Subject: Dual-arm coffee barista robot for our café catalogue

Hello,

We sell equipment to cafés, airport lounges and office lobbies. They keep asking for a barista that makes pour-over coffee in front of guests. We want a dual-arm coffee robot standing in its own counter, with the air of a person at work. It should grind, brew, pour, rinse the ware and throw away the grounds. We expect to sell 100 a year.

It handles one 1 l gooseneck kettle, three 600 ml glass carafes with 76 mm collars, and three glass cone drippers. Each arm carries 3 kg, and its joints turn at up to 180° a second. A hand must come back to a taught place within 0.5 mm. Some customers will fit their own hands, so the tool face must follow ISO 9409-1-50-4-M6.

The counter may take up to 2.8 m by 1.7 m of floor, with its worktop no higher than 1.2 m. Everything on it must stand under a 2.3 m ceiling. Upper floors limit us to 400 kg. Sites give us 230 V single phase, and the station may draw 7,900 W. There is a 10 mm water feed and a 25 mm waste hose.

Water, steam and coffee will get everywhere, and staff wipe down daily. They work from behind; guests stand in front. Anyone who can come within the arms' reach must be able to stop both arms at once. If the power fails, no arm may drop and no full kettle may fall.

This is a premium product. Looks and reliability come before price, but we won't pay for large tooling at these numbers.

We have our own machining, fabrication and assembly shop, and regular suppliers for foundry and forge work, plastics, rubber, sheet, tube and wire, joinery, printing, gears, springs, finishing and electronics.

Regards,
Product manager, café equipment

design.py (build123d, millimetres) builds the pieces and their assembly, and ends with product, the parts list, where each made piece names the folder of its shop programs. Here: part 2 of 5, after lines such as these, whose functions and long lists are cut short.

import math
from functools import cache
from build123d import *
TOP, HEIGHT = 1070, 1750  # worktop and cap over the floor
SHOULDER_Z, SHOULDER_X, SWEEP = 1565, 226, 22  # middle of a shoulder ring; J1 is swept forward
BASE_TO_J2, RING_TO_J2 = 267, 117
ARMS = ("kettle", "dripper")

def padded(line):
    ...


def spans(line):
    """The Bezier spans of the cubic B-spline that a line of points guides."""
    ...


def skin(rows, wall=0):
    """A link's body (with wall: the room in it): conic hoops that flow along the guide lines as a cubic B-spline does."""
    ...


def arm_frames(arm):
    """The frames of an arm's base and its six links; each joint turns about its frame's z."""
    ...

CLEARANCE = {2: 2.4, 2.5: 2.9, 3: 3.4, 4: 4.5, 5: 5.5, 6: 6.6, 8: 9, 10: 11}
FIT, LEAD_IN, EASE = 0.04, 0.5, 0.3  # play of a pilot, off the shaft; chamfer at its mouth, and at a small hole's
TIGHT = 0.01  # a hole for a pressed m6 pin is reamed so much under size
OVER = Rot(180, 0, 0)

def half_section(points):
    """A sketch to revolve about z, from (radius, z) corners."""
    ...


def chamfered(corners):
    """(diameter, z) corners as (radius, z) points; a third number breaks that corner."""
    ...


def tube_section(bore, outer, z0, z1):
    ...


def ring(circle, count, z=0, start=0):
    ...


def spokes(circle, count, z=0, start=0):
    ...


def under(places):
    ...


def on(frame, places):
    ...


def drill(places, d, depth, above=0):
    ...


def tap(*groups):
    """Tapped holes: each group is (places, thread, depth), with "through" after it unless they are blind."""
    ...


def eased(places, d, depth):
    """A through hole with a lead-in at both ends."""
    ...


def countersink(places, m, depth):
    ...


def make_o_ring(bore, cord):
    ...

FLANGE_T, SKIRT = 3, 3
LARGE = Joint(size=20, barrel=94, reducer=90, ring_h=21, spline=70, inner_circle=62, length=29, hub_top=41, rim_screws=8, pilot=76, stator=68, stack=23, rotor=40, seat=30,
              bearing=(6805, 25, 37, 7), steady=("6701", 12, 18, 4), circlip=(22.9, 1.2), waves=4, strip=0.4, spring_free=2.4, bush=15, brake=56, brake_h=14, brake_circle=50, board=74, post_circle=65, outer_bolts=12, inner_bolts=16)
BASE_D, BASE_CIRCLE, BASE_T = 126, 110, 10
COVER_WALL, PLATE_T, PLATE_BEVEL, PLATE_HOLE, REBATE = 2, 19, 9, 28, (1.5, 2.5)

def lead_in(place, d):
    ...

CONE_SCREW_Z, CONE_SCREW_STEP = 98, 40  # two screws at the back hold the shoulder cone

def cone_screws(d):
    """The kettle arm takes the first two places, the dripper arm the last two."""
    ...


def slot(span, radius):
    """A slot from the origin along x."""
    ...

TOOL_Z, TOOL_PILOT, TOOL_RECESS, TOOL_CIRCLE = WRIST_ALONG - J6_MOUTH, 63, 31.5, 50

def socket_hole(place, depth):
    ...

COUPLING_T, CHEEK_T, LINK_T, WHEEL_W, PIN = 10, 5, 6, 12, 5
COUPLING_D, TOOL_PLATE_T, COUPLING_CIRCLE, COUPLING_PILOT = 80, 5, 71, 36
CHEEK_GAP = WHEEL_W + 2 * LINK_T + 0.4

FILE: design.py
CRANK_AT, FOLLOWER_AT, LINK_L, LINK_R, DRIVE_PIN_AT = Vector(27, 58), Vector(10, 96), 60, 6.5, 8
OPEN, SHUT = 64, 11.2  # the links' angle to the tool axis
GRIP = {"kettle": 50, "dripper": 53}
JAW = round(LINK_L * math.sin(math.radians(SHUT)) + CRANK_AT.X - 0.1, 1)  # from a crank's outer pin to the mouth of the finger's pocket
MODULE, TEETH, WORM_D, WORM_L, BACKLASH = 1, 40, 14, 20, 0.15
TEETH_W, WHEEL_HUB = 8, 25
LEAD = math.pi * MODULE
HELIX = math.degrees(math.atan(MODULE / WORM_D))
BRIDGE_Z, BRIDGE_T, FRAME_W, MOTOR_D, MOTOR_L, MOTOR_CIRCLE = 32, 4, 72, 32, 30, 17
BLOCK_Z, BLOCK_H, BLOCK_W, WORM_BEARING = 73, 14, 18, (624, 4, 13, 5)  # the worm's front bearing
WORM_SEAT = WORM_BEARING[2] - 0.01  # N7, for bearing 624
COVER_SCREWS = [(side * y, z) for side in (1, -1) for y, z in ((34, 27), (42, 57), (42, 85))]
CHEEK_SCREWS = [(side * y, z) for side in (1, -1) for y, z in ((24, 22), (27, 31), (5, BLOCK_Z + 10))]
FOOT_Y, FINGER_W, FINGER_Z, FINGER_L, PAD_T, PAD_AT, SCALLOP_AT, SCALLOP_R, SCALLOP = 30, 24, 47, 96, 2, 15, 62, 34, 8
HANDLE, POCKET_DEEP, POCKET_PLAY, POCKET_LEAD = (16, 18), 5, 0.3, 0.8  # the kettle's handle, along and across a finger, and the pocket for its end
TAB_Y, TAB_HOLES = 14 - JAW, (FINGER_Z + 7, FINGER_Z + 19)
LYING = Location(Plane.YZ)
GRIPPER_SOCKET = Pos(0, -FRAME_W / 2, 26) * Rot(90, 0, 0)


def tool_plate_profile():
    return chamfered([(COUPLING_PILOT, TOOL_PLATE_T, EASE), (COUPLING_D, TOOL_PLATE_T, EASE), (COUPLING_D, -2.8, LEAD_IN), (TOOL_PILOT, -2.8, LEAD_IN), (TOOL_PILOT, 0), (COUPLING_PILOT, 0)])


def tool_plate_taps():
    return ring(COUPLING_CIRCLE, 2, TOOL_PLATE_T), 5, TOOL_PLATE_T + SKIRT, "through"


def make_tool_plate():
    """Stays on the flange. The whole gripper comes off it by the two screws beside the covers."""
    with BuildPart() as part:
        revolve(half_section(tool_plate_profile()), Axis.Z)
        countersink(ring(TOOL_CIRCLE, 4, TOOL_PLATE_T, 45), 6, TOOL_PLATE_T)
        drill(ring(TOOL_CIRCLE, 1, TOOL_PLATE_T, 90), 6.1, TOOL_PLATE_T)
        tap(tool_plate_taps())
    return part.part


def coupling_profile():
    bore, spigot, low = MOTOR_D + 1, COUPLING_PILOT - FIT, TOOL_PLATE_T - 2.5
    return chamfered([(bore, COUPLING_T, LEAD_IN), (COUPLING_D, COUPLING_T, EASE), (COUPLING_D, TOOL_PLATE_T, EASE), (spigot, TOOL_PLATE_T), (spigot, low, LEAD_IN), (bore, low)])


def make_gripper_coupling():
    thick = COUPLING_T - TOOL_PLATE_T
    with BuildPart() as part:
        revolve(half_section(coupling_profile()), Axis.Z)
        drill(ring(COUPLING_CIRCLE, 2, COUPLING_T), CLEARANCE[5], thick)
        drill(ring(TOOL_CIRCLE, 1, COUPLING_T, 90), 6.1, thick)
        countersink(under(frame_feet(TOOL_PLATE_T)), 3, thick)
    return part.part


def frame_feet(z):
    return [Pos(x, y, z) for x in (-7, 7) for y in (-FOOT_Y, FOOT_Y)]


def frame_outline():
    with BuildSketch(mode=Mode.PRIVATE) as sketch:
        w, m = FRAME_W / 2, MOTOR_D / 2 + 2.5
        Polygon((-w, COUPLING_T), (-m, COUPLING_T), (-m, BRIDGE_Z), (m, BRIDGE_Z), (m, COUPLING_T), (w, COUPLING_T), (w, BRIDGE_Z + BRIDGE_T), (-w, BRIDGE_Z + BRIDGE_T), align=None)
    return sketch.sketch


def across(points, x):
    """Places on both sides of the gripper, each pointing outward."""
    return [Rot(0, 0, turn) * LYING * Pos(y, z, x) for turn in (0, 180) for y, z in points]


def frame_taps():
    return [(under(frame_feet(COUPLING_T)), 3, 8), (across(CHEEK_SCREWS[0:2] + CHEEK_SCREWS[3:5], CHEEK_GAP / 2), 3, 6)]


def make_gripper_frame():
    with BuildPart() as part:
        extrude(LYING * frame_outline(), CHEEK_GAP / 2, both=True)
        drill([Pos(0, 0, BRIDGE_Z + BRIDGE_T)], 11, BRIDGE_T)
        drill(ring(MOTOR_CIRCLE, 2, BRIDGE_Z + BRIDGE_T), CLEARANCE[2.5], BRIDGE_T)
        tap(*frame_taps())
        socket_hole(GRIPPER_SOCKET, 19)
    return part.part


def make_gripper_motor():
    with BuildPart() as part:
        revolve(half_section(chamfered([(0, -MOTOR_L), (MOTOR_D, -MOTOR_L, 1), (MOTOR_D, 0), (10.9, 0), (10.9, 2), (5.1, 2), (5.1, -8), (0, -8)])), Axis.Z)
        drill(ring(MOTOR_CIRCLE, 2), 2.5, 5)
    return part.part


def make_gripper_motor_shaft():
    with BuildPart() as part:
        revolve(tube_section(0, 5, -7.9, 13), Axis.Z)
        with Locations((3, 0, 9)):
            Box(2, 6, 8, mode=Mode.SUBTRACT)
    return part.part


WORM_Z, WORM_SET_Z, WORM_HUB = CRANK_AT.Y - WORM_L / 2, BRIDGE_Z + 10, 11


def worm_profile():
    """Both ends are chamfered to below the root, so that the thread runs out blunt."""
    tip, end = WORM_D + 2 * MODULE, WORM_Z + WORM_L
    run_out = (tip - WORM_HUB) / 2
    return chamfered([(0, BLOCK_Z + 5), (3.98, BLOCK_Z + 5, 0.3), (3.98, BLOCK_Z), (6, BLOCK_Z), (6, end), (WORM_HUB, end), (tip, end - run_out), (tip, WORM_Z + run_out), (WORM_HUB, WORM_Z),
                      (WORM_HUB, BRIDGE_Z + 5, LEAD_IN), (5.02, BRIDGE_Z + 5), (5.02, BRIDGE_Z + 14), (0, BRIDGE_Z + 14)])


def make_worm():
    """Single start, right hand; at 4 degrees of lead it should hold the grip without power, which is still to be tested."""
    slope, r, first = math.tan(math.radians(20)), WORM_D / 2, CRANK_AT.Y - 4.25 * LEAD
    gap = half_section([(r + h * MODULE, first + way * (LEAD / 4 + h * MODULE * slope)) for h, way in ((-1.25, -1), (1.2, -1), (1.2, 1), (-1.25, 1))])
    turn = Solid.sweep(gap, Wire([Edge.make_helix(LEAD, LEAD, r, (0, 0, first))]), is_frenet=True)
    with BuildPart() as part:
        revolve(half_section(worm_profile()), Axis.Z)
        for k in range(8):
            add(Pos(0, 0, k * LEAD) * turn, mode=Mode.SUBTRACT)
        drill(spokes(WORM_HUB, 1, WORM_SET_Z), 3, 5)
    return part.part


def gear_outline():
    pitch = MODULE * TEETH / 2
    base, involute = pitch * math.cos(math.radians(20)), lambda a: math.tan(a) - a
    half = lambda r: math.degrees((LEAD / 2 - BACKLASH) / (2 * pitch) + involute(math.radians(20)) - involute(math.acos(min(base / r, 1))))
    radii = (pitch - 1.25 * MODULE, pitch - 0.2 * MODULE, pitch + MODULE)
    flanks = [[Vector(r, 0).rotate(Axis.Z, 360 * k / TEETH + way * half(r)) for r in radii[::-way]] for k in range(TEETH) for way in (-1, 1)]
    return Face(Wire([edge for flank, following in zip(flanks, flanks[1:] + flanks[:1]) for edge in (Edge.make_three_point_arc(*flank), Edge.make_line(flank[2], following[0]))]))


WHEEL_TWIST = math.degrees(TEETH_W * math.tan(math.radians(HELIX)) / (MODULE * TEETH / 2))


def wheel_holes(z):
    """Two drive holes, half a tooth apart: one for each side of the worm."""
    return ring(2 * DRIVE_PIN_AT, 1, z) + ring(2 * DRIVE_PIN_AT, 1, z, 180 + 180 / TEETH)


def wheel_bores():
    return [([Pos(0, 0, WHEEL_W / 2)], PIN + 2), (wheel_holes(WHEEL_W / 2), 4 - TIGHT)]


def make_worm_wheel():
    with BuildPart() as part:
        add(Solid.extrude_linear_with_rotation(Pos(0, 0, -TEETH_W / 2) * Rot(0, 0, -WHEEL_TWIST / 2) * gear_outline(), (0, 0, -TEETH_W / 2), (0, 0, TEETH_W), WHEEL_TWIST))
        Cylinder(WHEEL_HUB / 2, WHEEL_W)
        for places, d in wheel_bores():
            eased(places, d, WHEEL_W)
    return part.part


def pin_profile(*steps):
    """A pin that steps down toward both ends, from (diameter, length); each link is pressed on as far as its shoulder."""
    half = [corner for (d, length), (inner, _) in zip(steps, [*steps[1:], (0, 0)]) for corner in ((d, length / 2, 0.1 if inner else EASE), (inner, length / 2))]
    return chamfered(half + [(d, -z, *broken) for d, z, *broken in half[::-1]])


PRESS = 0.03
PIVOT_PIN = ((PIN + 2 + PRESS, WHEEL_W), (PIN + 1 + PRESS, WHEEL_W + 2 * LINK_T), (PIN, CHEEK_GAP + 2 * CHEEK_T))
KNUCKLE_PIN = ((PIN + 1, WHEEL_W), (PIN + PRESS, WHEEL_W + 2 * LINK_T))


def link_holes(driven):
    """The drive pin is pressed in the wheel only, and slides into the links."""
    return [([Pos(0, 0, LINK_T)], PIN + 1), ([Pos(LINK_L, 0, LINK_T)], PIN)] + [([Pos(DRIVE_PIN_AT, 0, LINK_T)], 4.02)] * driven


def make_finger_link(driven):
    with BuildPart() as part:
        extrude(slot(LINK_L, LINK_R), LINK_T)
        for places, d in link_holes(driven):
            eased(places, d, LINK_T)
    return part.part


def rounded(corners):
    """A sketch through (x, y, corner radius)."""
    with BuildSketch(mode=Mode.PRIVATE) as sketch:
        Polygon(*[c[:2] for c in corners], align=None)
        for x, y, r in corners:
            if r:
                fillet(sketch.vertices().sort_by_distance((x, y, 0))[0], r)
    return sketch.sketch


KNEE = FOLLOWER_AT - CRANK_AT
BUSH, KNUCKLE_BUSH = 7, 8  # polymer bushes 5 x 7 and 6 x 8


def knuckle_outline():
    """About the crank's outer pin."""
    return rounded([(-2, -10, 6), (10, -3, 6), (TAB_Y + 16, KNEE.Y + 4, 6), (TAB_Y + 5, FINGER_Z - 1, 3.5), (TAB_Y + 5, FINGER_Z + 25, 2), (TAB_Y - 5, FINGER_Z + 25, 2), (TAB_Y - 5, KNEE.Y + 2, 6)])


def make_knuckle():
    top = WHEEL_W - 0.2
    with BuildPart() as part:
        extrude(knuckle_outline(), top)
        eased([Pos(0, 0, top), Pos(KNEE.X, KNEE.Y, top)], KNUCKLE_BUSH, top)
        drill([Pos(TAB_Y, z, top) for z in TAB_HOLES], 3, top)
    return part.part


def make_finger():
    """A pocket with a padded floor takes an end of the kettle's handle, so that it can neither swivel nor slide; the hollow is for the necks of carafes and drippers."""
    face, z0, z1 = 2 - JAW, FINGER_Z + 2, FINGER_Z + FINGER_L
    mouth = Plane((-JAW, FINGER_Z + PAD_AT, 0), x_dir=(0, 1, 0), z_dir=(1, 0, 0))
    with BuildPart() as part:
        extrude(rounded([(face, z0, 2.5), (face + 21, z0, 2.5), (face + 21, z0 + 24, 30), (face + 17, z0 + 42, 60), (face + 19, z1 - 22, 60), (face + 13, z1, 6), (face, z1, 3)]), FINGER_W / 2, both=True)
        fillet(part.edges().filter_by(Plane.XY), 2)
        with BuildSketch(mouth):
            Rectangle(HANDLE[0] + 5.6, FINGER_W)
        extrude(amount=POCKET_DEEP)
        with BuildSketch(mouth):
            Rectangle(HANDLE[0] + POCKET_PLAY, HANDLE[1] + POCKET_PLAY)
        extrude(amount=POCKET_DEEP + PAD_T, mode=Mode.SUBTRACT)
        chamfer(part.faces().sort_by(Axis.X)[0].inner_wires()[0].edges(), POCKET_LEAD)
        with Locations((face + SCALLOP - SCALLOP_R, FINGER_Z + SCALLOP_AT)):
            Cylinder(SCALLOP_R, FINGER_W, mode=Mode.SUBTRACT)
        with Locations((TAB_Y, FINGER_Z)):
            Box(10.4, 51, WHEEL_W - 0.1, mode=Mode.SUBTRACT)
        screws = [Pos(TAB_Y, z, FINGER_W / 2) for z in TAB_HOLES]
        drill(screws, CLEARANCE[3], FINGER_W / 2)
        drill(screws, 6.2, 3)
    return part.part


def make_finger_pad():
    with BuildPart() as part:
        with BuildSketch():
            RectangleRounded(HANDLE[1] - 1, HANDLE[0] - 1, 2)  # it has room to bulge in its pocket
        extrude(amount=PAD_T)
    return part.part


def cheek_outline():
    half = [(36, COUPLING_T, 4), (54, 50, 60), (54, 92, 20), (40, 107, 12)]
    return rounded(half + [(-y, z, r) for y, z, r in half[::-1]])


def pivots(z):
    return [Pos(side * p.X, p.Y, z) for p in (CRANK_AT, FOLLOWER_AT) for side in (1, -1)]


def motor_window():
    return rounded([(-14, 0, 0), (14, 0, 0), (14, BRIDGE_Z + 1, 3.5), (-14, BRIDGE_Z + 1, 3.5)])


def make_gripper_cheek():
    with BuildPart() as part:
        extrude(cheek_outline() - motor_window(), CHEEK_T)
        eased(pivots(CHEEK_T), BUSH, CHEEK_T)
        drill([Pos(*p, CHEEK_T) for p in COVER_SCREWS], 3, CHEEK_T)
        countersink([Pos(*p, CHEEK_T) for p in CHEEK_SCREWS], 3, CHEEK_T)
    return part.part


CASE_PADS, CASE_PAD_D = (26, 44), 3  # four pads give way, so that the cheeks seat on the frame and the worm block


def make_gear_case():
    """Two of these, face to face between the cheeks, shut the worm and both wheels in with their grease; only the wheels' hubs come out, to the links."""
    low, top, half, play = BRIDGE_Z + BRIDGE_T, BLOCK_Z + BLOCK_H, CHEEK_GAP / 2, 0.3
    swing = Wire.make_polygon([(0, 0), *(Vector(LINK_L, 0).rotate(Axis.Z, 90 - angle) for angle in (OPEN + 1, SHUT - 1))]).offset_2d(LINK_R + play)
    wheels = pivots(half)[:2]
    with BuildPart() as part:
        extrude(cheek_outline() & Pos(0, (low + top) / 2) * Face.make_rect(120, top - low), half - play, dir=(0, 0, 1))
        with Locations((0, (low + top) / 2, half)), GridLocations(*CASE_PADS, 2, 2):
            Cylinder(CASE_PAD_D / 2, play, align=(Align.CENTER, Align.CENTER, Align.MAX))
        with BuildSketch(Plane.XY.offset(half)):
            add(Pos(CRANK_AT) * Face(swing))
            mirror(about=Plane.YZ)
        extrude(amount=WHEEL_W / 2 - play - half, mode=Mode.SUBTRACT)
        drill(wheels, WHEEL_HUB + 2 * play, half)
        drill(under(pivots(0)[:2]), MODULE * (TEETH + 2) + 1.6, TEETH_W / 2 + play)
        drill([Pos(0, low) * Rot(90, 0, 0)], WORM_D + 2 * MODULE + 1.6, BLOCK_Z - low)
        with Locations((0, low)):
            Box(6, 6, 2 * half - 2 - play, mode=Mode.SUBTRACT)  # the motor's screw
            with GridLocations(2 * CRANK_AT.X, 0, 2, 1):
                Box(13, 4, TEETH_W + 2 * play, mode=Mode.SUBTRACT)  # under the wheels the frame is the wall
        with Locations((0, top)):
            Box(BLOCK_W + play, 2 * BLOCK_H + play, 2 * half, mode=Mode.SUBTRACT)
    return part.part


COVER_H, COVER_SLOPE, COVER_SEAT = 13.5, 3.5, 2  # the screws end 1 short of the cheek's inner face, where the links pass


def cover_body(inset):
    outline = Face(cheek_outline().wire().offset_2d(-inset)) if inset else cheek_outline().face()
    return Solid.extrude_taper(outline, (0, 0, COVER_H + 1), 1).split(Plane(Pos(0, COUPLING_T, COVER_H - inset) * Rot(-COVER_SLOPE, 0, 0)), Keep.BOTTOM)


def cover_hollow():
    """The room round the screws' bosses. The roof meets the walls in a radius of half a wall, and the bosses in a quarter"""
    with BuildPart(mode=Mode.PRIVATE) as part:
        add(cover_body(COVER_WALL))
        fillet(part.faces().sort_by(Axis.Z)[-1].edges(), COVER_WALL / 2)
        add([Pos(*p) * Solid.make_cone(4.7, 5, 16) for p in COVER_SCREWS], mode=Mode.SUBTRACT)
        roof = part.faces().sort_by(SortBy.AREA)[-2:].sort_by(Axis.Z)[-1]
        fillet(roof.inner_wires().edges(), COVER_WALL / 4)
    return part.part


def make_gripper_cover():
    with BuildPart() as part:
        add(cover_body(0))
        fillet(part.faces().sort_by(Axis.Z)[-1].edges(), 1.5 * COVER_WALL)
        add(cover_hollow(), mode=Mode.SUBTRACT)
        drill([Pos(*p, COVER_SEAT) for p in COVER_SCREWS], CLEARANCE[3], COVER_SEAT)
        add([Pos(*p, COVER_SEAT) * Solid.make_cone(3.1, 3.4, 16) for p in COVER_SCREWS], mode=Mode.SUBTRACT)
    return part.part


def block_taps():
    return [(across(CHEEK_SCREWS[2::3], CHEEK_GAP / 2), 3, 6)]


def make_worm_block():
    with BuildPart() as part:
        with Locations((0, 0, BLOCK_Z + BLOCK_H / 2)):
            Box(CHEEK_GAP, BLOCK_W, BLOCK_H)
        drill([Pos(0, 0, BLOCK_Z) * OVER], WORM_SEAT, WORM_BEARING[3])
        lead_in(Pos(0, 0, BLOCK_Z) * OVER, WORM_SEAT)
        drill([Pos(0, 0, BLOCK_Z) * OVER], 10, 6)
        tap(*block_taps())
    return part.part


def make_m8_socket():
    """IEC 61076-2-104, 4 poles, keyed."""
    with BuildPart() as part:
        with BuildSketch():
            RegularPolygon(5, 6, major_radius=False)
        extrude(amount=2.5)
        revolve(tube_section(0, 8, -5, 9), Axis.Z)
    return part.part


PLUG_H, PLUG_L = 16, 22


def make_m8_plug():
    """Angled; its lead leaves along x."""
    with BuildPart() as part:
        revolve(half_section(chamfered([(8, 3), (10.5, 3), (10.5, PLUG_H + 5, 1.5), (0, PLUG_H + 5), (0, 9), (8, 9)])), Axis.Z)
        with Locations(Pos(0, 0, PLUG_H) * Rot(0, 90, 0)):
            Cone(4.6, 3.4, PLUG_L, align=(Align.CENTER, Align.CENTER, Align.MIN))
    return part.part


# ---------------------------------------------------------------- torso
# Its frame stands on the torso's axis, level with the worktop.
TORSO_Y, WORKTOP_T, SHELL = 56, 25, 3
TORSO = Pos(0, TORSO_Y, TOP)
NECK, BAND_TOP, CAP_TOP, ARM_Z = 633, 657, HEIGHT - TOP, SHOULDER_Z - TOP
BELL = ((269, -23), (264, 76), (253, 187), (236, 297), (207, 425), (154, 532), (108, 606), (80, NECK))  # guides the profile: radius, height
SEAM_Z, STEP_Z, STEP_X, SEAM_GAP, LIP = 394, 358, (115, 150), 1.5, 2
SPLIT_Y, SPLIT_GAP = -20, 0.5  # chest and back meet at the shoulder cones
CAMERA_Z, CAMERA_Y, WINDOW, WINDOW_T = 393, -186, (92, 22), 2
STOP_Z, STOP_BACK, STOP_HOLE = 85, 16, 22.5  # IEC 60947-5-1 panel hole
NECK_T, NECK_BORE, NECK_SCREWS = 3, 90, [Pos(x, y) for y in (-48, 48) for x in (-32, 32)]
SKIRT_LUGS = [Rot(0, 0, turn) * Pos(250, 0) for turn in (58, 122, 238, 302)]
SHOULDER = Pos(SHOULDER_X, -TORSO_Y, ARM_Z) * Rot(0, 0, -SWEEP)  # the dripper arm's; x runs out along J1
CONE_ROWS = tuple(((x, 0, low), (x, 0, high), (0, half, 0), 2) for x, low, high, half in ((-5.5, -50, 50, 50), (-35, -57, 74, 61), (-82, -64, 97, 72), (-138, -68, 112, 77), (-175, -69, 116, 78)))
CONE_SEAM, CONE_SEAM_R, CONE_WALL, CONE_SADDLE = 4, 0.5, 1.6, 4.5


def flank(grow=0):
    """The profile, so much wider in radius; inward it is measured square to the wall."""
    line = padded([Vector(r, 0, z) for r, z in BELL])
    return [Edge.make_bezier(*span) for span in spans([p + Vector(grow / (after - before).normalized().Z if grow < 0 else grow, 0, 0) for before, p, after in zip(line, line[1:], line[2:])])]


@cache
def bell(grow=0):
    """The torso as a solid, so much wider in radius."""
    edges = flank(grow)
    low, high = edges[0] @ 0, edges[-1] @ 1
    return Solid.revolve(Face(Wire(edges + Wire.make_polygon([high, (0, 0, high.Z), (0, 0, low.Z), low], close=False).edges())), 360, Axis.Z).rotate(Axis.Z, 128)


def on_bell(z, angles, grow=0):
    """Places on the torso's surface, pointing out of it."""
    wire = Wire(flank(grow))
    point = wire.closest_points(Edge.make_line((0, 0, z), (300, 0, z)))[0]
    return [Rot(0, 0, angle) * Location(Plane(point, x_dir=(0, 1, 0), z_dir=Vector(0, 1, 0).cross(wire.tangent_at(point)))) for angle in angles]


def girth(z, grow=0):
    return on_bell(z, [0], grow)[0].position.X


def front_view(half, y0=-300, y1=300):
    """A prism along y through a symmetric outline."""
    return Solid.extrude(Face(Wire.make_polygon([(x, y0, z) for x, z in half] + [(-x, y0, z) for x, z in half[::-1]])), (0, y1 - y0, 0))


def over_seam(gap):
    return front_view([(STEP_X[0], STEP_Z + gap), (STEP_X[1], SEAM_Z + gap), (300, SEAM_Z + gap), (300, CAP_TOP)])


def stop_places():
    return on_bell(STOP_Z, (STOP_BACK, 180 - STOP_BACK))


SKIRT_R, SKIRT_OPENING = 7, 410  # its inturned rim


def skirt(inset):
    body = bell(-inset).split(Plane.XY.offset(SEAM_Z - inset), Keep.BOTTOM)
    return body.fillet(SKIRT_R - inset, body.faces().sort_by(Axis.Z)[-1].edges())


def make_lower_shell():
    with BuildPart() as part:
        add(skirt(0))
        add(skirt(SHELL), mode=Mode.SUBTRACT)
        drill([Pos(0, 0, SEAM_Z)], SKIRT_OPENING, 2 * SHELL)
        add(over_seam(0), mode=Mode.SUBTRACT)
        drill(stop_places(), STOP_HOLE, 6, above=1)
    return part.part


def make_skirt_lug():
    """Bonded inside the lower shell. Its screw comes up through the base disc, and is reached from the cabinet."""
    low, high, out = 3, 24, SKIRT_LUGS[0].position.length
    wall = [(girth(z - WORKTOP_T, -SHELL) - 0.05, z) for z in (low, high)]
    with BuildPart() as part:
        revolve(Pos(-out, 0) * Rot(0, 0, -4) * half_section([(out - 7, 0), (wall[0][0], 0), *wall, (out - 7, 17)]), Axis((-out, 0, 0), (0, 0, 1)), 8)
        drill([OVER], PILOT, high)
    return part.part


def camera_place(y):
    return Pos(0, y, CAMERA_Z) * Rot(90, 0, 0)


ARM_HOLE, ARM_HOLES = 4.25 * IN, [Pos(side * 200, -30.5, ARM_Z - 1) * Rot(0, side * 90, 0) for side in (1, -1)]  # cut with a hole saw


def camera_slot(grow=2):
    """In the chest, at the scoop's mouth; the apron's is wider."""
    return camera_place(CAMERA_Y - 34) * Pos((WINDOW[1] - WINDOW[0]) / 2, -1.4) * slot(WINDOW[0] - WINDOW[1], WINDOW[1] / 2 + grow)


def scoop(depth=48):
    """Opens downward, toward the worktop."""
    with BuildPart(mode=Mode.PRIVATE) as part:
        for out in (0, depth):
            with BuildSketch(camera_place(CAMERA_Y - 4 - out) * Pos(0, -out / 16)):
                SlotOverall(WINDOW[0] + out / 6, WINDOW[1] + out / 6)
        loft()
    return part.part


def make_upper_shell(front):
    """The chest or the back; each hangs from the neck's spacers, and comes off with the arms in place once the cones are slid outward."""
    with BuildPart() as part:
        add(bell() - bell(-SHELL).split(Plane.XY.offset(NECK - NECK_T), Keep.BOTTOM))
        add(over_seam(SEAM_GAP), mode=Mode.INTERSECT)
        drill([Pos(0, 0, NECK)], NECK_BORE, NECK_T)
        drill(on(Pos(0, 0, NECK), NECK_SCREWS), CLEARANCE[4], NECK_T)
        drill(ARM_HOLES, ARM_HOLE, 90)
        extrude(camera_slot(), -30, mode=Mode.SUBTRACT)
        split(bisect_by=Plane.XZ.offset((SPLIT_GAP if front else -SPLIT_GAP) / 2 - SPLIT_Y), keep=Keep.TOP if front else Keep.BOTTOM)
    return part.part


def make_shell_lip():
    """Bonded inside the chest and the back; it stands inside the lower shell's rim."""
    wall = [(girth(max(z, STEP_Z + SEAM_GAP), -SHELL) - 0.05, z) for z in (STEP_Z - LIP, STEP_Z + SEAM_GAP, STEP_Z + 16)]
    with BuildPart() as part:
        revolve(Rot(0, 0, -15) * half_section(wall + [(r - 2.5, z) for r, z in wall[::-1]]), Axis.Z, 30)
    return part.part


def make_camera_bezel():
    with BuildPart() as part:
        with BuildSketch(camera_place(CAMERA_Y - 1)):
            SlotOverall(WINDOW[0] + 16, WINDOW[1] + 16)
            SlotOverall(WINDOW[0] - 5, WINDOW[1] - 5, mode=Mode.SUBTRACT)
        extrude(amount=40)
        add(bell(-SHELL), mode=Mode.INTERSECT)
        add(scoop(), mode=Mode.SUBTRACT)
    return part.part


def make_camera_window():
    with BuildPart() as part:
        with BuildSketch():
            SlotOverall(WINDOW[0] - 0.6, WINDOW[1] - 0.6)
        extrude(amount=WINDOW_T)
    return part.part


def make_shoulder_cone(arm):
    """Its saddle is screwed to the arm's base. With the ring's halves off it slides out over the shoulder link, and frees the shells and the base's screws."""
    base, d = Location(Plane((RING_TO_J2 - BASE_TO_J2, 0, 0), x_dir=(0, -1, 0), z_dir=(1, 0, 0))), LARGE.barrel + 2 * CONE_SADDLE
    screws = on(base, cone_screws(d)[1:])
    saddle = base * Rot(0, 0, 165) * Solid.revolve(tube_section(LARGE.barrel, d, CONE_SCREW_Z - 7, CONE_SCREW_Z + 15), CONE_SCREW_STEP + 30, Axis.Z)
    with BuildPart() as part:
        add(skin(CONE_ROWS))
        add(skin(CONE_ROWS, CONE_WALL) - [screw * Pos(0, 0, -2) * Solid.make_cylinder(6.5, 60) for screw in screws] - saddle, mode=Mode.SUBTRACT)
        add(SHOULDER.inverse() * bell(CONE_SEAM), mode=Mode.SUBTRACT)
        drill(on(base, cone_screws(d - 1)[1:]), 8.5, 0, above=60)
        drill(screws, CLEARANCE[4], CONE_SADDLE + 1)
        if arm == "kettle":
            mirror(about=Plane.XZ, mode=Mode.REPLACE)
    return part.part

def make_shoulder_seam(arm):
    """It meets the torso at a shallow angle, so its rims are rounded: they leave no feather edge."""
    with BuildPart() as part:
        add(skin(CONE_ROWS, -2))
        add(skin(CONE_ROWS, SHELL), mode=Mode.SUBTRACT)
        add(SHOULDER.inverse() * bell(CONE_SEAM), mode=Mode.INTERSECT)
        add(SHOULDER.inverse() * bell(), mode=Mode.SUBTRACT)
        seats = part.faces().filter_by(GeomType.REVOLUTION)
        fillet([edge for edge in seats.edges() if edge in (part.faces() - seats).edges()], CONE_SEAM_R)
        if arm == "kettle":
            mirror(about=Plane.XZ, mode=Mode.REPLACE)
    return part.part


TORSO_HOLE, SPILL_CORD, SPILL_Z = 552, 12, -8  # a sponge cord, squeezed by a third, shuts the gap round the torso against spills


def make_spill_seal():
    return make_o_ring(TORSO_HOLE / 2 + girth(SPILL_Z) - SPILL_CORD, SPILL_CORD)


LIGHT_D, LIGHT_BORE, TOP_CAP_D = 144, 136, 152
LAMP = Pos(0, 1 - LIGHT_BORE / 2 + 0.06, 9) * Rot(90, 0, 0)


def make_light_band():
    with BuildPart() as part:
        revolve(tube_section(LIGHT_BORE, LIGHT_D, 0, BAND_TOP - NECK), Axis.Z)
        drill([LAMP * OVER], 5.1, 10)
    return part.part


def make_lamp():
    with BuildPart() as part:
        revolve(half_section(chamfered([(0, 0), (5.8, 0), (5.8, 1), (5, 1), (5, 8.6), (0, 8.6)])), Axis.Z)
        fillet(part.edges().filter_by(GeomType.CIRCLE).sort_by(Axis.Z)[-1], 2.35)
        Box(3, 0.5, 4, align=(Align.CENTER, Align.CENTER, Align.MAX))
    return part.part


def make_top_cap():
    """Its spigot centres the light band, and three hooks snap under the neck; their ramps let go at a firm pull."""
    rise, r, hook, under_neck = CAP_TOP - BAND_TOP, TOP_CAP_D / 2, NECK_BORE / 2 - 0.2, NECK - NECK_T - BAND_TOP
    with BuildPart() as part:
        with BuildSketch(Plane.XZ):
            with BuildLine():
                Polyline((r, 5), (r, 0), (LIGHT_BORE / 2 - 0.2, 0), (LIGHT_BORE / 2 - 0.2, -3), (LIGHT_BORE / 2 - 3, -3), (LIGHT_BORE / 2 - 3, 6))
                TangentArc((0, rise), (r, 5), tangent=(1, 0))
                TangentArc((0, rise - SHELL), (LIGHT_BORE / 2 - 3, 6), tangent=(1, 0))
                Line((0, rise), (0, rise - SHELL))
            make_face()
        revolve()
        fillet(part.edges().filter_by(GeomType.CIRCLE).filter_by_position(Axis.Z, 4.9, 5.1), 4)
        for start in (70, 190, 310):
            revolve(Rot(0, 0, start) * half_section([(hook, 15), (hook, under_neck + 0.1), (hook + 1.4, under_neck - 1), (hook - 0.5, under_neck - 6), (hook - 2.5, under_neck - 6), (hook - 3, 15)]), Axis.Z, 40)
    return part.part


APRON_FLARE, CLOTH = (0, 0, 0, 0, 10, 26, 16, 0), 1.2
APRON_EDGE = [(300, 1), (300, 345), (220, 362), (173, 452), (150, 466), (128, 512), (114, 555), (90, 605), (70, 625), (70, NECK)]


def cloth(gap):
    return skin(tuple(((0, -r - gap, z), (0, r + gap, z), (r + gap + flare, 0, 0), 2) for (r, z), flare in zip(BELL, APRON_FLARE)))


def make_apron():
    """Bib and skirt, with neck strap, waist ties and a patch pocket. It is dress for a show; an opening in the bib leaves the camera its view."""
    cut = front_view(APRON_EDGE, y1=30) - front_view([(301, 362), (301, 622)], -50, 50) + front_view([(300, 325), (300, 345)]) + front_view([(300, 623), (300, NECK)])
    with BuildPart() as part:
        add(cloth(0.1 + CLOTH))
        add(cloth(0.1 + 2 * CLOTH) & front_view([(115, 130), (115, 312)], y1=0))
        add(cloth(0.1), mode=Mode.SUBTRACT)
        add(cut, mode=Mode.INTERSECT)
        extrude(camera_slot(8), 30, both=True, mode=Mode.SUBTRACT)
    return part.part


def apron_rivets():
    """At the corners of the bib and of the pocket."""
    hits = [min(cloth(0.1 + layers * CLOTH).find_intersection_points(Axis((side * x, 0, z), (0, 1, 0))), key=lambda hit: hit[0].Y) for x, z, layers in ((72, 598, 1), (104, 302, 2)) for side in (-1, 1)]
    return [Location(Plane(point, z_dir=normal if normal.Y < 0 else -normal)) for point, normal in hits]


def make_stop_button():
    with BuildPart() as part:
        revolve(half_section(chamfered([(0, -14), (22, -14), (22, 0), (30, 0), (30, 9, 1), (24, 9), (24, 15), (40, 15), (40, 28), (0, 30)])), Axis.Z)
        fillet(part.edges().filter_by(GeomType.CIRCLE).sort_by(Axis.Z)[-1], 5)
    return part.part


def make_stop_contacts():
    """The nut with its block of two break contacts."""
    with BuildPart() as part:
        revolve(tube_section(22, 29, -12, 0), Axis.Z)
        with Locations((0, 0, -12)):
            Box(30, 36, 24, align=(Align.CENTER, Align.CENTER, Align.MAX))
    return part.part


# ---------------------------------------------------------------- the torso's frame and electronics
DISC_D, DISC_T, DISC_BOLTS = 650, 8, [Pos(x, y) for x in (-180, 180) for y in (-125, 125)]
COLUMN_D, COLUMN_WALL, HEAD_T, GUSSET_T = 100, 3, 10, 8
YOKE_H, YOKE_DEEP, YOKE_BOLTS = 130, 120, [Pos(x, y) for x in (-55, 55) for y in (-35, 35)]
COLUMN_L = ARM_Z - YOKE_H / 2 - HEAD_T + WORKTOP_T
YOKE = TORSO * Pos(0, 0, ARM_Z)
YOKE_FACES = [YOKE.inverse() * arm_frames(arm)[0] for arm in ARMS]
YOKE_PORTS = [Pos(x, YOKE_DEEP / 2, 0) * Rot(-90, 0, 0) for x in (-47, 47)]
BRACKET_T, BRACKET_W, BRACKET_Z, BRACKET_SHELF, CAMERA_BOX = 3, 64, -35, 436, (90, 25, 25)
BRACKET_SCREWS = [Pos(x, -YOKE_DEEP / 2, BRACKET_Z) * Rot(90, 0, 0) for x in (-20, 20)]
CAMERA_SCREWS = [Pos(x, 0, -CAMERA_BOX[2]) * OVER for x in (-22.5, 22.5)]
DUCTS, DUCT_D, EARTH_AT, EAR, EAR_T = ((-50, 120), (50, 120), (0, -215)), 40, (135, 170), 16, 2
# The units hang under the base disc, where the cabinet's doors reach them.
UNITS = {"Power supply": ((41, 127, 230), [Pos(-240, 0), Pos(240, 0)]), "Arm controller": ((55, 130, 200), [Pos(-125, 0), Pos(125, 0)]), "Host computer": ((50, 150, 180), [Pos(0, -160) * Rot(0, 0, 90)]),
         "Safety relay": ((70, 100, 110), [Pos(0, -20)]), "Fuse box": ((85, 200, 130), [Pos(0, 205) * Rot(0, 0, 90)]), "Fuse block": ((36, 60, 70), [Pos(125, -150)]),
         "Contactor": ((45, 60, 80), [Pos(x, y) for x in (-240, 240) for y in (-135, 135)]), "IO module": ((40, 110, 90), [Pos(0, -272) * Rot(0, 0, 90)])}


def ears(size, z=EAR_T):
    return [Pos(0, way * (size[1] + EAR) / 2, z) for way in (-1, 1)]


def make_unit(size):
    """A bought unit in its sheet case, with vents and two ears."""
    with BuildPart() as part:
        Box(*size, align=(Align.CENTER, Align.CENTER, Align.MIN))
        Box(24, size[1] + 2 * EAR, EAR_T, align=(Align.CENTER, Align.CENTER, Align.MIN))
        drill(ears(size), CLEARANCE[4], EAR_T)
        with Locations(*[(0, way * size[1] / 2, size[2] - 14 - 8 * k) for way in (-1, 1) for k in range(4)]):
            Box(size[0] - 16, 3, 3, mode=Mode.SUBTRACT)
    return part.part


def make_camera():
    """Looks along z."""
    with BuildPart() as part:
        with BuildSketch():
            SlotOverall(*CAMERA_BOX[:2])
        extrude(amount=-CAMERA_BOX[2])
        drill([Pos(x, 0) for x in (-32, -17, 12, 32)], 9, 1)
        drill(CAMERA_SCREWS, 3, 4)
    return part.part


def holed(outline, *groups):
    """A flat blank: its outline less groups of (places, diameter)."""
    return outline - [Pos(p.position.X, p.position.Y) * Face(Wire.make_circle(d / 2)) for places, d in groups for p in places]


def make_flat(blank, thickness, *taps):
    with BuildPart() as part:
        extrude(blank, thickness, dir=(0, 0, 1))
        tap(*taps)
    return part.part


def disc_taps():
    """For the units, the bolts from the counter's bearers, and the earth screw."""
    units = [place * ear for size, places in UNITS.values() for place in places for ear in ears(size, 0)]
    return [(under(places), m, DISC_T, "through") for places, m in ((units, 4), (DISC_BOLTS, 8), ([Pos(*EARTH_AT)], 5))]


SKIRT_HOLES = (SKIRT_LUGS, 5.5)  # for the lower shell's screws


def disc_blank(*drilled):
    """With three cable ducts."""
    return holed(Face(Wire.make_circle(DISC_D / 2)), ([Pos(*at) for at in DUCTS], DUCT_D), *drilled)


def grommet_profile(plate):
    bore, lip = DUCT_D - 8, DUCT_D + 6
    return chamfered([(bore, -3, 1), (lip, -3, 2), (lip, 0), (DUCT_D, 0), (DUCT_D, plate), (lip, plate), (lip, plate + 3, 2), (bore, plate + 3, 1)])


LUG_T, LUG_END = 1, (13, 0, 2)


def make_earth_lug():
    with BuildPart() as part:
        revolve(tube_section(5.3, 10, 0, LUG_T), Axis.Z)
        with Locations((4, 0)):
            Box(5, 4, LUG_T, align=(Align.MIN, Align.CENTER, Align.MIN))
        with Locations(LUG_END):
            Box(6, 5, 4, align=(Align.MAX, Align.CENTER, Align.CENTER))  # crimped barrel
    return part.part


def gusset_blank():
    """Its tip centres the lower shell."""
    tip = round(girth(21 - WORKTOP_T) - SHELL - 0.5, 1)
    return rounded([(COLUMN_D / 2, 0, 0), (tip, 0, 0), (tip, 21, 0), (130, 21, 60), (COLUMN_D / 2 + 12, 130, 0), (COLUMN_D / 2, 130, 0)])


def head_blank():
    return holed(rounded([(x * 72, y * 56, 12) for x, y in ((-1, -1), (1, -1), (1, 1), (-1, 1))]), (YOKE_BOLTS, CLEARANCE[8]), ([Pos()], 60))


def yoke_taps():
    return [*((on(face, ring(BASE_CIRCLE, 5)), 5, 12) for face in YOKE_FACES), (under(on(Pos(0, 0, -YOKE_H / 2), YOKE_BOLTS)), 8, 16), (on(Pos(0, 0, YOKE_H / 2), NECK_SCREWS), 4, 8), (BRACKET_SCREWS, 4, 8)]


def make_shoulder_block():
    with BuildPart() as part:
        Box(240, YOKE_DEEP, YOKE_H)
        for face in YOKE_FACES:
            split(bisect_by=Plane(face), keep=Keep.BOTTOM)
            drill([face], LARGE.pilot + 8, SKIRT + 0.5)
            lead_in(face, LARGE.pilot + 8)
        drill(YOKE_FACES, 50, 58)
        drill(YOKE_PORTS, 25, 42)  # the arms' cables come in from behind
        tap(*yoke_taps())
    return part.part


def bracket_line():
    """Corners of the camera bracket's middle surface, as (y, z)."""
    back, front = -(YOKE_DEEP + BRACKET_T) / 2, CAMERA_Y + CAMERA_BOX[2] + BRACKET_T / 2
    return [(back, ARM_Z + BRACKET_Z + 10), (back, BRACKET_SHELF), (front, BRACKET_SHELF), (front, CAMERA_Z - 10)]


def strip(corners, thickness):
    """The section of a sheet that is bent along these corners, at an inside radius of one thickness."""
    with BuildSketch(mode=Mode.PRIVATE) as sketch:
        with BuildLine():
            FilletPolyline(*corners, radius=1.5 * thickness)
        trace(line_width=thickness)
    return sketch.sketch


def make_camera_bracket():
    with BuildPart() as part:
        extrude(LYING * strip(bracket_line(), BRACKET_T), BRACKET_W / 2, both=True)
        drill(on(Pos(0, -BRACKET_T, ARM_Z), BRACKET_SCREWS), CLEARANCE[4], BRACKET_T)
        drill(on(camera_place(CAMERA_Y + BRACKET_T), CAMERA_SCREWS), CLEARANCE[3], BRACKET_T)
    return part.part


# ---------------------------------------------------------------- counter
LENGTH, DEPTH, COUNTER_Y = 2500, 1460, -230
TUBE, TUBE_WALL, TUBE_R, CLADDING_T, PANEL_T, PLINTH, FLOOR_T = 40, 2, 4, 9, 12, 60, 15
RAIL_L, RAIL_Y, FRAME_TOP = 2410, 690, TOP - WORKTOP_T
CROSS_L, POST_L, END_X, MID_Z = 2 * RAIL_Y - TUBE, FRAME_TOP - PLINTH - 2 * TUBE, (RAIL_L - TUBE) / 2, (PLINTH + FRAME_TOP) / 2
BEARER_X, CROSS_X, AXIS_AT = DISC_BOLTS[-1].position.X, 700, TORSO_Y - COUNTER_Y
BEARER_H, BEARER_WALL = 100, 3  # the tubes under the torso stand on edge, to be stiff against the arms' swing
LOW_CROSS, HIGH_CROSS = (-END_X, -CROSS_X, -BEARER_X, BEARER_X, END_X), (-END_X, -CROSS_X, CROSS_X, END_X)
POSTS = ((-END_X, 0, END_X), (-END_X, -BEARER_X, BEARER_X, END_X))  # front and back; the bin comes out between the two under the bearers
PANEL_H, FLOOR_L, FLOOR_W, FLOOR_X = FRAME_TOP - PLINTH - 4, 1500, 1200, -450
RAIL_SCREWS, CROSS_SCREWS, RAIL_FEET, BEARER_EARTH = (-1000, -400, 400, 1000), (AXIS_AT - 50, AXIS_AT + 50), (-1100, 110, 1100), 600
REAR_X, REAR_W, REAR_SCREWS, PILOT, WOOD_PILOT = 910, 614, (-230, 230), 3.8, 2.8
FINGER_HOLE = 12  # a rail's holes from this size up take a finger, and are countersunk
COUNTER = Pos(0, COUNTER_Y)


def wall_holes(along, m, high=TUBE):
    """A screw's head passes a rail's lower wall and bears on its upper one."""
    return [([Pos(x, 0, high / 2) for x in along], CLEARANCE[m], 2 * TUBE_WALL), (under([Pos(x, 0, -high / 2) for x in along]), CLEARANCE[m] + 7, 2 * TUBE_WALL)]


def wall_screws(rails, along, high=TUBE, wall=TUBE_WALL):
    return under([rail * Pos(x, 0, high / 2 - wall) for rail in rails for x in along])


def rail_holes():
    """Rails lie along their x. Each group is (places, drill, depth)."""
    pilots = side_pilots([way * REAR_X + x for way in (-1, 1) for x in REAR_SCREWS])
    return [*wall_holes(RAIL_SCREWS, 5), ([Pos(x, 0, TUBE / 2) for x in RAIL_FEET], CLEARANCE[10], TUBE), (pilots, PILOT, 2 * TUBE_WALL)]


def cross_holes():
    return wall_holes(CROSS_SCREWS, 5)


BEARER_BOLTS = [AXIS_AT + place.position.Y for place in DISC_BOLTS[:2]]


def bearer_holes():
    return [*wall_holes(BEARER_BOLTS, 8, BEARER_H), (side_pilots([BEARER_EARTH]), 7, 2 * TUBE_WALL)]


def side_pilots(along):
    return [Pos(x, -TUBE / 2) * Rot(90, 0, 0) for x in along]


FOOT_H, FOOT_STUD, WELD_NUTS = 20, 70, {10: (17, 8), 5: (9, 4)}  # DIN 929: flats, height


def foot_profile():
    return chamfered([(0, 0), (70, 0), (70, 8), (22, FOOT_H), (10, FOOT_H), (10, FOOT_H + FOOT_STUD), (0, FOOT_H + FOOT_STUD)])


def make_rail(length, holes=(), high=TUBE, wall=TUBE_WALL):
    with BuildPart() as part:
        with BuildSketch(Plane.YZ):
            RectangleRounded(TUBE, high, TUBE_R)
            RectangleRounded(TUBE - 2 * wall, high - 2 * wall, TUBE_R - wall, mode=Mode.SUBTRACT)
        extrude(amount=length / 2, both=True)
        for places, d, depth in holes:
            drill(places, d, depth)
            if d >= FINGER_HOLE:
                for place in places:
                    lead_in(place, d)
    return part.part


# Two doors in the back, each hinged to a screwed panel
DOOR_GAP, LEAF, LEAF_T, KNUCKLE_D, HINGE_RISE, HINGE_Y, MAGNET, VENT_D = 4, 30, 2, 8, 4.5, 330, (15, 3), 35
HINGE_X = REAR_X - (REAR_W + DOOR_GAP) / 2
DOOR_W, DOOR_X, ON_RAILS = HINGE_X - DOOR_GAP, HINGE_X / 2, (-(POST_L + TUBE) / 2, (POST_L + TUBE) / 2)
HINGES, MAGNETS = [Pos(HINGE_X, y, PANEL_T) for y in (-HINGE_Y, HINGE_Y)], [Pos(50, y) for y in ON_RAILS]


def leaf_screws(way, z=0):
    return [Pos(way * 20, y, z) for y in (-18, 18)]


def hinge_pilots(way, middle):
    return [Pos(-middle, 0) * hinge * screw for hinge in HINGES for screw in leaf_screws(way)], WOOD_PILOT, PANEL_T


def rear_holes():
    return [([Pos(x, y, PANEL_T) for x in REAR_SCREWS for y in ON_RAILS], CLEARANCE[5], PANEL_T), hinge_pilots(1, REAR_X)]


def door_holes():
    """The vents let the boiler's and the supplies' heat out, and serve as finger pulls."""
    vents = [Pos(55 * k, way * y, PANEL_T) for k in range(-4, 5) for way in (-1, 1) for y in (365, 420)]
    return [(vents, VENT_D, PANEL_T), hinge_pilots(-1, DOOR_X)]


def magnet_pockets():
    return under(on(Pos(-DOOR_X, 0), MAGNETS)), MAGNET[0] + 0.25, MAGNET[1]


def make_board(size, holes=()):
    with BuildPart() as part:
        Box(*size, align=(Align.CENTER, Align.CENTER, Align.MIN))
        for group in holes:
            drill(*group)
    return part.part


FRONT_PANEL, END_PANEL = ((width, FRAME_TOP - PLINTH, CLADDING_T) for width in (RAIL_L + 2 * CLADDING_T, 2 * RAIL_Y + TUBE))  # as high as the frame, so that they cover the rails' sawn ends
REAR_PANEL, DOOR = ((width, PANEL_H, PANEL_T) for width in (REAR_W, DOOR_W))
FLOOR_BOARD, HINGE_PIN = (FLOOR_L, FLOOR_W, FLOOR_T), Pos(0, 0, HINGE_RISE) * Rot(-90, 0, 0)


def make_hinge_leaf(way):
    """The fixed leaf (way 1) has the outer knuckles and the pin, the door's leaf the middle knuckle."""
    with BuildPart() as part:
        with Locations((way * (LEAF + 5) / 2, 0)):
            Box(LEAF - 5, 2 * LEAF, LEAF_T, align=(Align.CENTER, Align.CENTER, Align.MIN))
        for y in (-20, 20) if way > 0 else (0,):
            with Locations((way * 3, y)):
                Box(6, 19.9, LEAF_T, align=(Align.CENTER, Align.CENTER, Align.MIN))
            with Locations(Pos(0, y) * HINGE_PIN):
                Cylinder(KNUCKLE_D / 2, 19.9)
        with Locations(HINGE_PIN):
            Cylinder(2 if way > 0 else 2.05, 2 * LEAF - 1, mode=Mode.ADD if way > 0 else Mode.SUBTRACT)
        with Locations(*leaf_screws(way, LEAF_T / 2)):
            Cone(2, 4, LEAF_T, mode=Mode.SUBTRACT)
    return part.part


BOILER_AT, BOILER_SIZE, FILTER_AT, FILTER_SIZE = Pos(-900, 300), (260, 380, 480), Pos(-520, 470), (130, 130, 420)
INLET_AT, INLET_SIZE, LEAK_AT, LEAK_SIZE = Pos(-520, 280), (70, 110, 100), Pos(-660, 150), (50, 15)
TRAP_AT, TRAP_SIZE = Pos(-300, 460) * Rot(0, 0, 90), (124, 124, 280)  # just inside the left door
SPIGOT_D, SPIGOT_L, DRAIN_HOSE = 12, 20, 15  # all six drain lines are hose of 12 bore
TRAP_OUTLET = spokes(TRAP_SIZE[0] + 2 * SPIGOT_L, 1, 120)[0]
RELIEF_PORT, RELIEF_THREAD, RELIEF_PITCH, RELIEF_OUTLET, TUNDISH_H = Pos(90, -60, BOILER_SIZE[2]), (20.96, 12), 1.814, spokes(76, 1, 24)[0], 60  # G1/2


def make_boiler():
    with BuildPart() as part:
        add(make_unit(BOILER_SIZE))
        drill([RELIEF_PORT], RELIEF_THREAD[0], RELIEF_THREAD[1] + 3)
    return part.part


def make_relief_valve():
    """Sits on the boiler's tank, with no valve between; it lets out what the water grows by as it heats."""
    d, stud = RELIEF_THREAD
    with BuildPart() as part:
        with BuildSketch():
            RegularPolygon(13.5, 6, major_radius=False)
        extrude(amount=9)
        revolve(half_section(chamfered([(0, -stud), (d, -stud, 1), (d, 0), (26, 0), (26, 42), (30, 42), (30, 62, 2), (0, 62)])), Axis.Z)
        with Locations(RELIEF_OUTLET):
            Cylinder(SPIGOT_D / 2, SPIGOT_L + 10, align=(Align.CENTER, Align.CENTER, Align.MAX))
        drill([RELIEF_OUTLET], SPIGOT_D - 3, SPIGOT_L + 10)
        drill([Pos(0, 0, -stud) * OVER], 13, stud + 14)
    return part.part


def make_tundish():
    """Pushed on one of the trap's spigots, whose top is at z = 0. Its window is the air break between drinking water and drain."""
    bore, top = SPIGOT_D - 3, TUNDISH_H - SPIGOT_L
    with BuildPart() as part:
        revolve(half_section(chamfered([(SPIGOT_D - 0.05, -16), (18, -16), (18, 0), (36, 14), (36, top, 2), (SPIGOT_D, top), (SPIGOT_D, TUNDISH_H), (bore, TUNDISH_H), (bore, top - 3), (31, top - 3), (31, 15), (bore, 2), (bore, 0),
                                        (SPIGOT_D - 0.05, 0)])), Axis.Z)
        with Locations((0, 0, top - 13)):
            Box(40, 18, 20, mode=Mode.SUBTRACT)
    return part.part


def floor_screws(z):
    return [place * ear for place, size in ((BOILER_AT, BOILER_SIZE), (FILTER_AT, FILTER_SIZE), (INLET_AT, INLET_SIZE), (TRAP_AT, TRAP_SIZE)) for ear in ears(size, z)]


def trap_inlets(rise=0):
    """The first takes the tundish."""
    return ring(TRAP_SIZE[0] - 44, 6, TRAP_SIZE[2] + rise, 60)


def make_drain_trap():
    """A closed pot with a water seal: five hoses and the tundish come into its lid, and the waste hose leaves its side."""
    d, _, high = TRAP_SIZE
    with BuildPart() as part:
        revolve(half_section(chamfered([(0, 0), (d, 0), (d, high - 20), (d + 6, high - 20), (d + 6, high, 2), (0, high)])), Axis.Z)
        Box(24, d + 2 * EAR, EAR_T, align=(Align.CENTER, Align.CENTER, Align.MIN))
        drill(ears(TRAP_SIZE), CLEARANCE[4], EAR_T)
        for places, outer, length in ((trap_inlets(SPIGOT_L), SPIGOT_D, SPIGOT_L + 3), ([TRAP_OUTLET], 26, SPIGOT_L + 6)):
            with Locations(*places):
                Cylinder(outer / 2, length, align=(Align.CENTER, Align.CENTER, Align.MAX))
            drill(places, outer - 3, length)
        revolve(tube_section(0, d - 6, 3, high - 3), Axis.Z, mode=Mode.SUBTRACT)
    return part.part


# Where the stations stand on the worktop.
TRAY_X, TRAY_Y, SEAT_PITCH, TRAY_R, RIM_H, BEVEL, INLAY_T = 430, -688, 162, 110, 12, 7, 3
TRAY, RACK, STAND, KETTLE_SEAT = Pos(-TRAY_X, TRAY_Y, TOP), Pos(TRAY_X, TRAY_Y, TOP), Pos(0, -655, TOP), Pos(-782, -258, TOP)
THREE = [Pos(k * SEAT_PITCH, 0) for k in (-1, 0, 1)]
WELL_D, WELL_BORE, WELL_FLOOR, WELL_LOW = 128, 122, -16, -46  # a carafe's bottom, and the well's
SHELF_R, SHELF_Z, DRIPPER_HOLE, RACK_POST, RACK_POST_AT, RACK_DRAIN = 75, 118, 76, (35, 20), (-81, 44), (81, 60)
STAND_R, STAND_BACK, STAND_T, STAND_BEVEL, STAND_POST_Y, WASTE, WASTE_Y = 92, 355, 8, 5, 128, (146, 160, 46), 255
TAP_X, TAP_D, TAP_WALL, TAP_Z, TAP_BEND, TAP_REACH, TAP_BASE_T = -100, 32, 2, 270, 50, 40, 6


def waste_outline(grow=0):
    with BuildSketch(mode=Mode.PRIVATE) as sketch:
        with Locations((0, WASTE_Y)):
            RectangleRounded(WASTE[0] + 2 * grow, WASTE[1] + 2 * grow, WASTE[2] + grow)
    return sketch.sketch


WORKTOP_PILOT, GRINDER_X, CORD_Y, TAP_EARTH_X, SEAT_DRAIN = (3.5, 21), 1100, 395, -50, Pos(0, 64)
LAMINATE_T, LAMINATE_W, SEAM_DOWEL = 1, 1240, (10, 50)  # a strip behind the torso makes up the laminate's width
CORE_T = WORKTOP_T - LAMINATE_T
# Dowels in the seams of the worktop's core
SEAM_DOWELS = [Pos(0, y, CORE_T / 2) * Rot(0, 90, 0) for y in (-900, -780, -660, -540, -270, 420)] + [Pos(side * x, TORSO_Y, CORE_T / 2) * Rot(-90, 0, 0) for side in (-1, 1) for x in (360, 630, 900, 1170)]


def worktop_quarter(side, way):
    """Toward side along x and way along y, from the torso's axis."""
    deep = DEPTH / 2 - way * AXIS_AT
    return Pos(side * LENGTH / 4, TORSO_Y + way * deep / 2) * Face.make_rect(LENGTH / 2, deep)


def worktop_holes():
    """Groups of (places, diameter) right through the worktop."""
    return ((on(TRAY, THREE), WELL_D + 4), (on(KETTLE_SEAT, [Pos(TAP_X, 0), Pos(TAP_EARTH_X, 0), SEAT_DRAIN]) + [RACK * Pos(*RACK_DRAIN)], 30), ([Pos(GRINDER_X, CORD_Y, TOP)], DUCT_D))


def worktop_cuts(side, way):
    """A quarter's holes, the pilots under it, and the dowels' holes in its edges; z = 0 is its underside."""
    def own(places):
        return [p for p in places if (q := (p * Pos(0, 0, -1)).position).X * side > 0 and (q.Y - TORSO_Y) * way > 0]

    pilots = [Pos(x, way * RAIL_Y) for x in RAIL_SCREWS] + [Pos(x, y) for x in HIGH_CROSS for y in CROSS_SCREWS]
    dowels = own(SEAM_DOWELS + under(SEAM_DOWELS)), SEAM_DOWEL[0] + 0.1, SEAM_DOWEL[1] / 2 + 1
    return [(on(Pos(0, 0, -FRAME_TOP), own(places)), d) for places, d in worktop_holes() if own(places)], under(own(on(COUNTER, pilots))), dowels


def make_worktop(side, way):
    """The core is in quarters that fit the router, dowelled and glued into one slab under the laminate"""
    through, pilots, dowels = worktop_cuts(side, way)
    with BuildPart() as part:
        extrude(worktop_quarter(side, way), CORE_T, dir=(0, 0, 1))
        for places, d in through + [([Pos(0, TORSO_Y, WORKTOP_T)], TORSO_HOLE)]:
            drill(places, d, WORKTOP_T)
        if way < 0:
            extrude(Pos(0, STAND.position.Y) * waste_outline(2), WORKTOP_T, mode=Mode.SUBTRACT)
        drill(pilots, *WORKTOP_PILOT)
        drill(*dowels)
    return part.part


def laminate_blank(way):
    """The wipe-clean sheet (way -1), or the strip behind it."""
    width = LAMINATE_W if way < 0 else DEPTH - LAMINATE_W
    sheet = Pos(0, COUNTER_Y + way * (DEPTH - width) / 2) * Face.make_rect(LENGTH, width)
    return holed(sheet, *worktop_holes(), ([TORSO], TORSO_HOLE)) - Pos(0, STAND.position.Y) * waste_outline(2)


def oval(radius):
    return Pos(-SEAT_PITCH, 0) * slot(2 * SEAT_PITCH, radius)


def rack_screws(z):
    return [Pos(RACK_POST_AT[0] + x, RACK_POST_AT[1], z) for x in (-9, 9)]


def rim(radius, floor):
    """A bevelled oval rim with a ledge for its white plate; the edges that a hand meets are broken."""
    extrude(oval(radius), RIM_H)
    chamfer(edges().group_by(Axis.Z)[-1], BEVEL)
    chamfer(edges().group_by(Axis.Z)[0], EASE)
    extrude(Pos(0, 0, RIM_H) * oval(radius - BEVEL - 2), -INLAY_T, mode=Mode.SUBTRACT)
    chamfer(faces().sort_by(Axis.Z)[-1].inner_wires().edges(), EASE)
    extrude(Pos(0, 0, RIM_H) * oval(radius - BEVEL - 8), floor - RIM_H, mode=Mode.SUBTRACT)


def make_tray_rim():
    with BuildPart() as part:
        rim(TRAY_R, 0)
    return part.part


PAN_T = 5


def make_drip_pan():
    with BuildPart() as part:
        rim(TRAY_R, PAN_T)
        countersink(under(rack_screws(0)), 4, PAN_T)
        drill([Pos(*RACK_DRAIN, PAN_T)], 10, PAN_T)
    return part.part


def make_shelf_rim():
    """Its floor is screwed to the post, and the white plate hides the screws."""
    with BuildPart() as part:
        rim(SHELF_R, PAN_T)
        countersink(rack_screws(PAN_T), 4, PAN_T)
        eased(on(Pos(0, 0, PAN_T), THREE), DRIPPER_HOLE + 2, PAN_T)
    return part.part


CARAFE_HOLE, ROSE_SECTORS, ROSE_ROWS = WELL_BORE + 3, 12, ((49, 7.5), (37, 5.5), (27, 3.8), (19, 2.6))  # a row's radius, and the size of its holes


def inlay(radius):
    return oval(radius - BEVEL - 2.3)


def make_inlay(blank):
    """A rim's white plate. Its outline and its round holes are broken on both sides, the other holes on top."""
    with BuildPart() as part:
        extrude(blank, INLAY_T, dir=(0, 0, 1))
        chamfer([edge for side in part.faces().filter_by(Axis.Z) for edge in side.outer_wire().edges() + side.inner_wires().edges().filter_by(GeomType.CIRCLE)], EASE)
        if cornered := [hole for hole in blank.face().inner_wires() if len(hole.edges()) > 1]:
            add([Solid.make_loft([Pos(0, 0, INLAY_T + grow - EASE) * hole.offset_2d(grow, Kind.INTERSECTION) for grow in (-EASE, 2 * EASE)], ruled=True) for hole in cornered], mode=Mode.SUBTRACT)
    return part.part


def carafe_plate_blank():
    return holed(inlay(TRAY_R), (THREE, CARAFE_HOLE))


def rose_sector():
    """One kite-shaped hole of each row; the rows are staggered."""
    return [Rot(0, 0, 180 * row / ROSE_SECTORS) * Face(Wire.make_polygon([(r - size, 0), (r + 0.3 * size, -size), (r + 0.7 * size, 0), (r + 0.3 * size, size)])) for row, (r, size) in enumerate(ROSE_ROWS)]


def post_window():
    return Pos(*RACK_POST_AT) * Face.make_rect(RACK_POST[0] + 1, RACK_POST[1] + 1)


def drip_plate_blank():
    """Three roses of holes, and a window for the post."""
    return inlay(TRAY_R) - [seat * turn * kite for seat in THREE for kite in rose_sector() for turn in ring(0, ROSE_SECTORS)] - post_window()


def shelf_plate_blank():
    return holed(inlay(SHELF_R), (THREE, DRIPPER_HOLE))


RACK_POST_L = SHELF_Z - PAN_T


def rack_post_taps():
    return [Pos(x, 0, z) * turn for x in (-9, 9) for z, turn in ((0, OVER), (RACK_POST_L, Pos()))], 4, 10


def make_rack_post():
    with BuildPart() as part:
        Box(*RACK_POST, RACK_POST_L, align=(Align.CENTER, Align.CENTER, Align.MIN))
        tap(rack_post_taps())
    return part.part


WELL_DRAIN, WELL_WALL, BRIM_T, CHUTE_L, CHUTE_WALL = (0, 36), (WELL_D - WELL_BORE) / 2, 2.5, 110, 2
LEDGE_BORE, LEDGE_T, LEDGE_GAP = 86, 3, 34
LEDGE_Z = WELL_FLOOR + 1.6 - LEDGE_T  # the carafe's round bottom sinks a little into the ledge


def make_rinsing_well():
    """Its brim is bonded under the plate, and its ribs carry the ledge. A carafe that is turned over is rinsed by the head in the middle."""
    low, top = WELL_LOW, RIM_H - INLAY_T
    heel, under_brim, sump = (WELL_D - 2, low - WELL_WALL), (WELL_D, top - BRIM_T), (WELL_BORE - 2, low)
    with BuildPart() as part:
        with BuildSketch(Plane.XZ) as section:
            Polygon(*chamfered([(10.1, low - WELL_WALL), heel, under_brim, (WELL_D + 16, top - BRIM_T), (WELL_D + 16, top), (WELL_BORE, top, 1.5), sump, (10.1, low)]), align=None)
            for (d, z), walls in ((heel, 1.5), (under_brim, 0.5), (sump, 0.5)):
                fillet(section.vertices().sort_by_distance((d / 2, z, 0))[0], walls * WELL_WALL)
        revolve()
        with BuildSketch(Plane.XY.offset(low)):
            with PolarLocations(WELL_BORE / 2 - 7, 6):
                Rectangle(16, 2.2)
        extrude(amount=LEDGE_Z - low, taper=0.6)
        with Locations((*WELL_DRAIN, low)):
            Cone(5.7, 6.1, 22, align=(Align.CENTER, Align.CENTER, Align.MAX))
            Cone(3.7, 4.1, 22, align=(Align.CENTER, Align.CENTER, Align.MAX), mode=Mode.SUBTRACT)
        fillet(part.edges().filter_by_position(Axis.Z, heel[1] - 0.1, heel[1] + 0.1).sort_by_distance((*WELL_DRAIN, low))[0], WELL_WALL / 3)  # the spigot's root
    return part.part


def ledge_blank():
    """A ring that is open at the back."""
    return holed(Face(Wire.make_circle(WELL_BORE / 2 - 1)), ([Pos()], LEDGE_BORE)) - Pos(0, WELL_BORE / 2) * Face.make_rect(LEDGE_GAP, WELL_BORE)


def make_spray_head():
    """Screws on the jet's stud: a pin with the main nozzle, and two low side nozzles."""
    top = WELL_FLOOR - WELL_LOW - 2
    with BuildPart() as part:
        revolve(half_section(chamfered([(0, 0), (24, 0), (24, 6), (10, 15), (7, 15), (7, top, 1), (0, top)])), Axis.Z)
        extrude(Pos(-20, 0) * slot(40, 4), 5)
        with Locations(*ring(40, 2, 7)):
            Cylinder(3.5, 10)
        drill([OVER], 10, 11)
        drill([Pos(0, 0, top)], 2, top)
        drill(ring(40, 2, 12), 1.5, 9)
    return part.part


FITTING_L, TUBE_STOP, JET_STUD, SEAL_T, SEAL_SET = 22, -8, 15, 2, 1.6  # the jet's washer is squeezed by a fifth


def make_fitting(stud, tube, bore):
    """A push-in fitting with an M10 stud."""
    with BuildPart() as part:
        with BuildSketch():
            RegularPolygon(8.5, 6, major_radius=False)
        extrude(amount=-5)
        revolve(half_section(chamfered([(0, stud), (10, stud, 0.5), (10, -5), (tube + 6, -5), (tube + 6, -FITTING_L, 1), (0, -FITTING_L)])), Axis.Z)
        drill([Pos(0, 0, stud)], bore, stud + FITTING_L)
        drill([Pos(0, 0, TUBE_STOP)], tube, FITTING_L)
    return part.part


TAIL_L = SPIGOT_L + 5
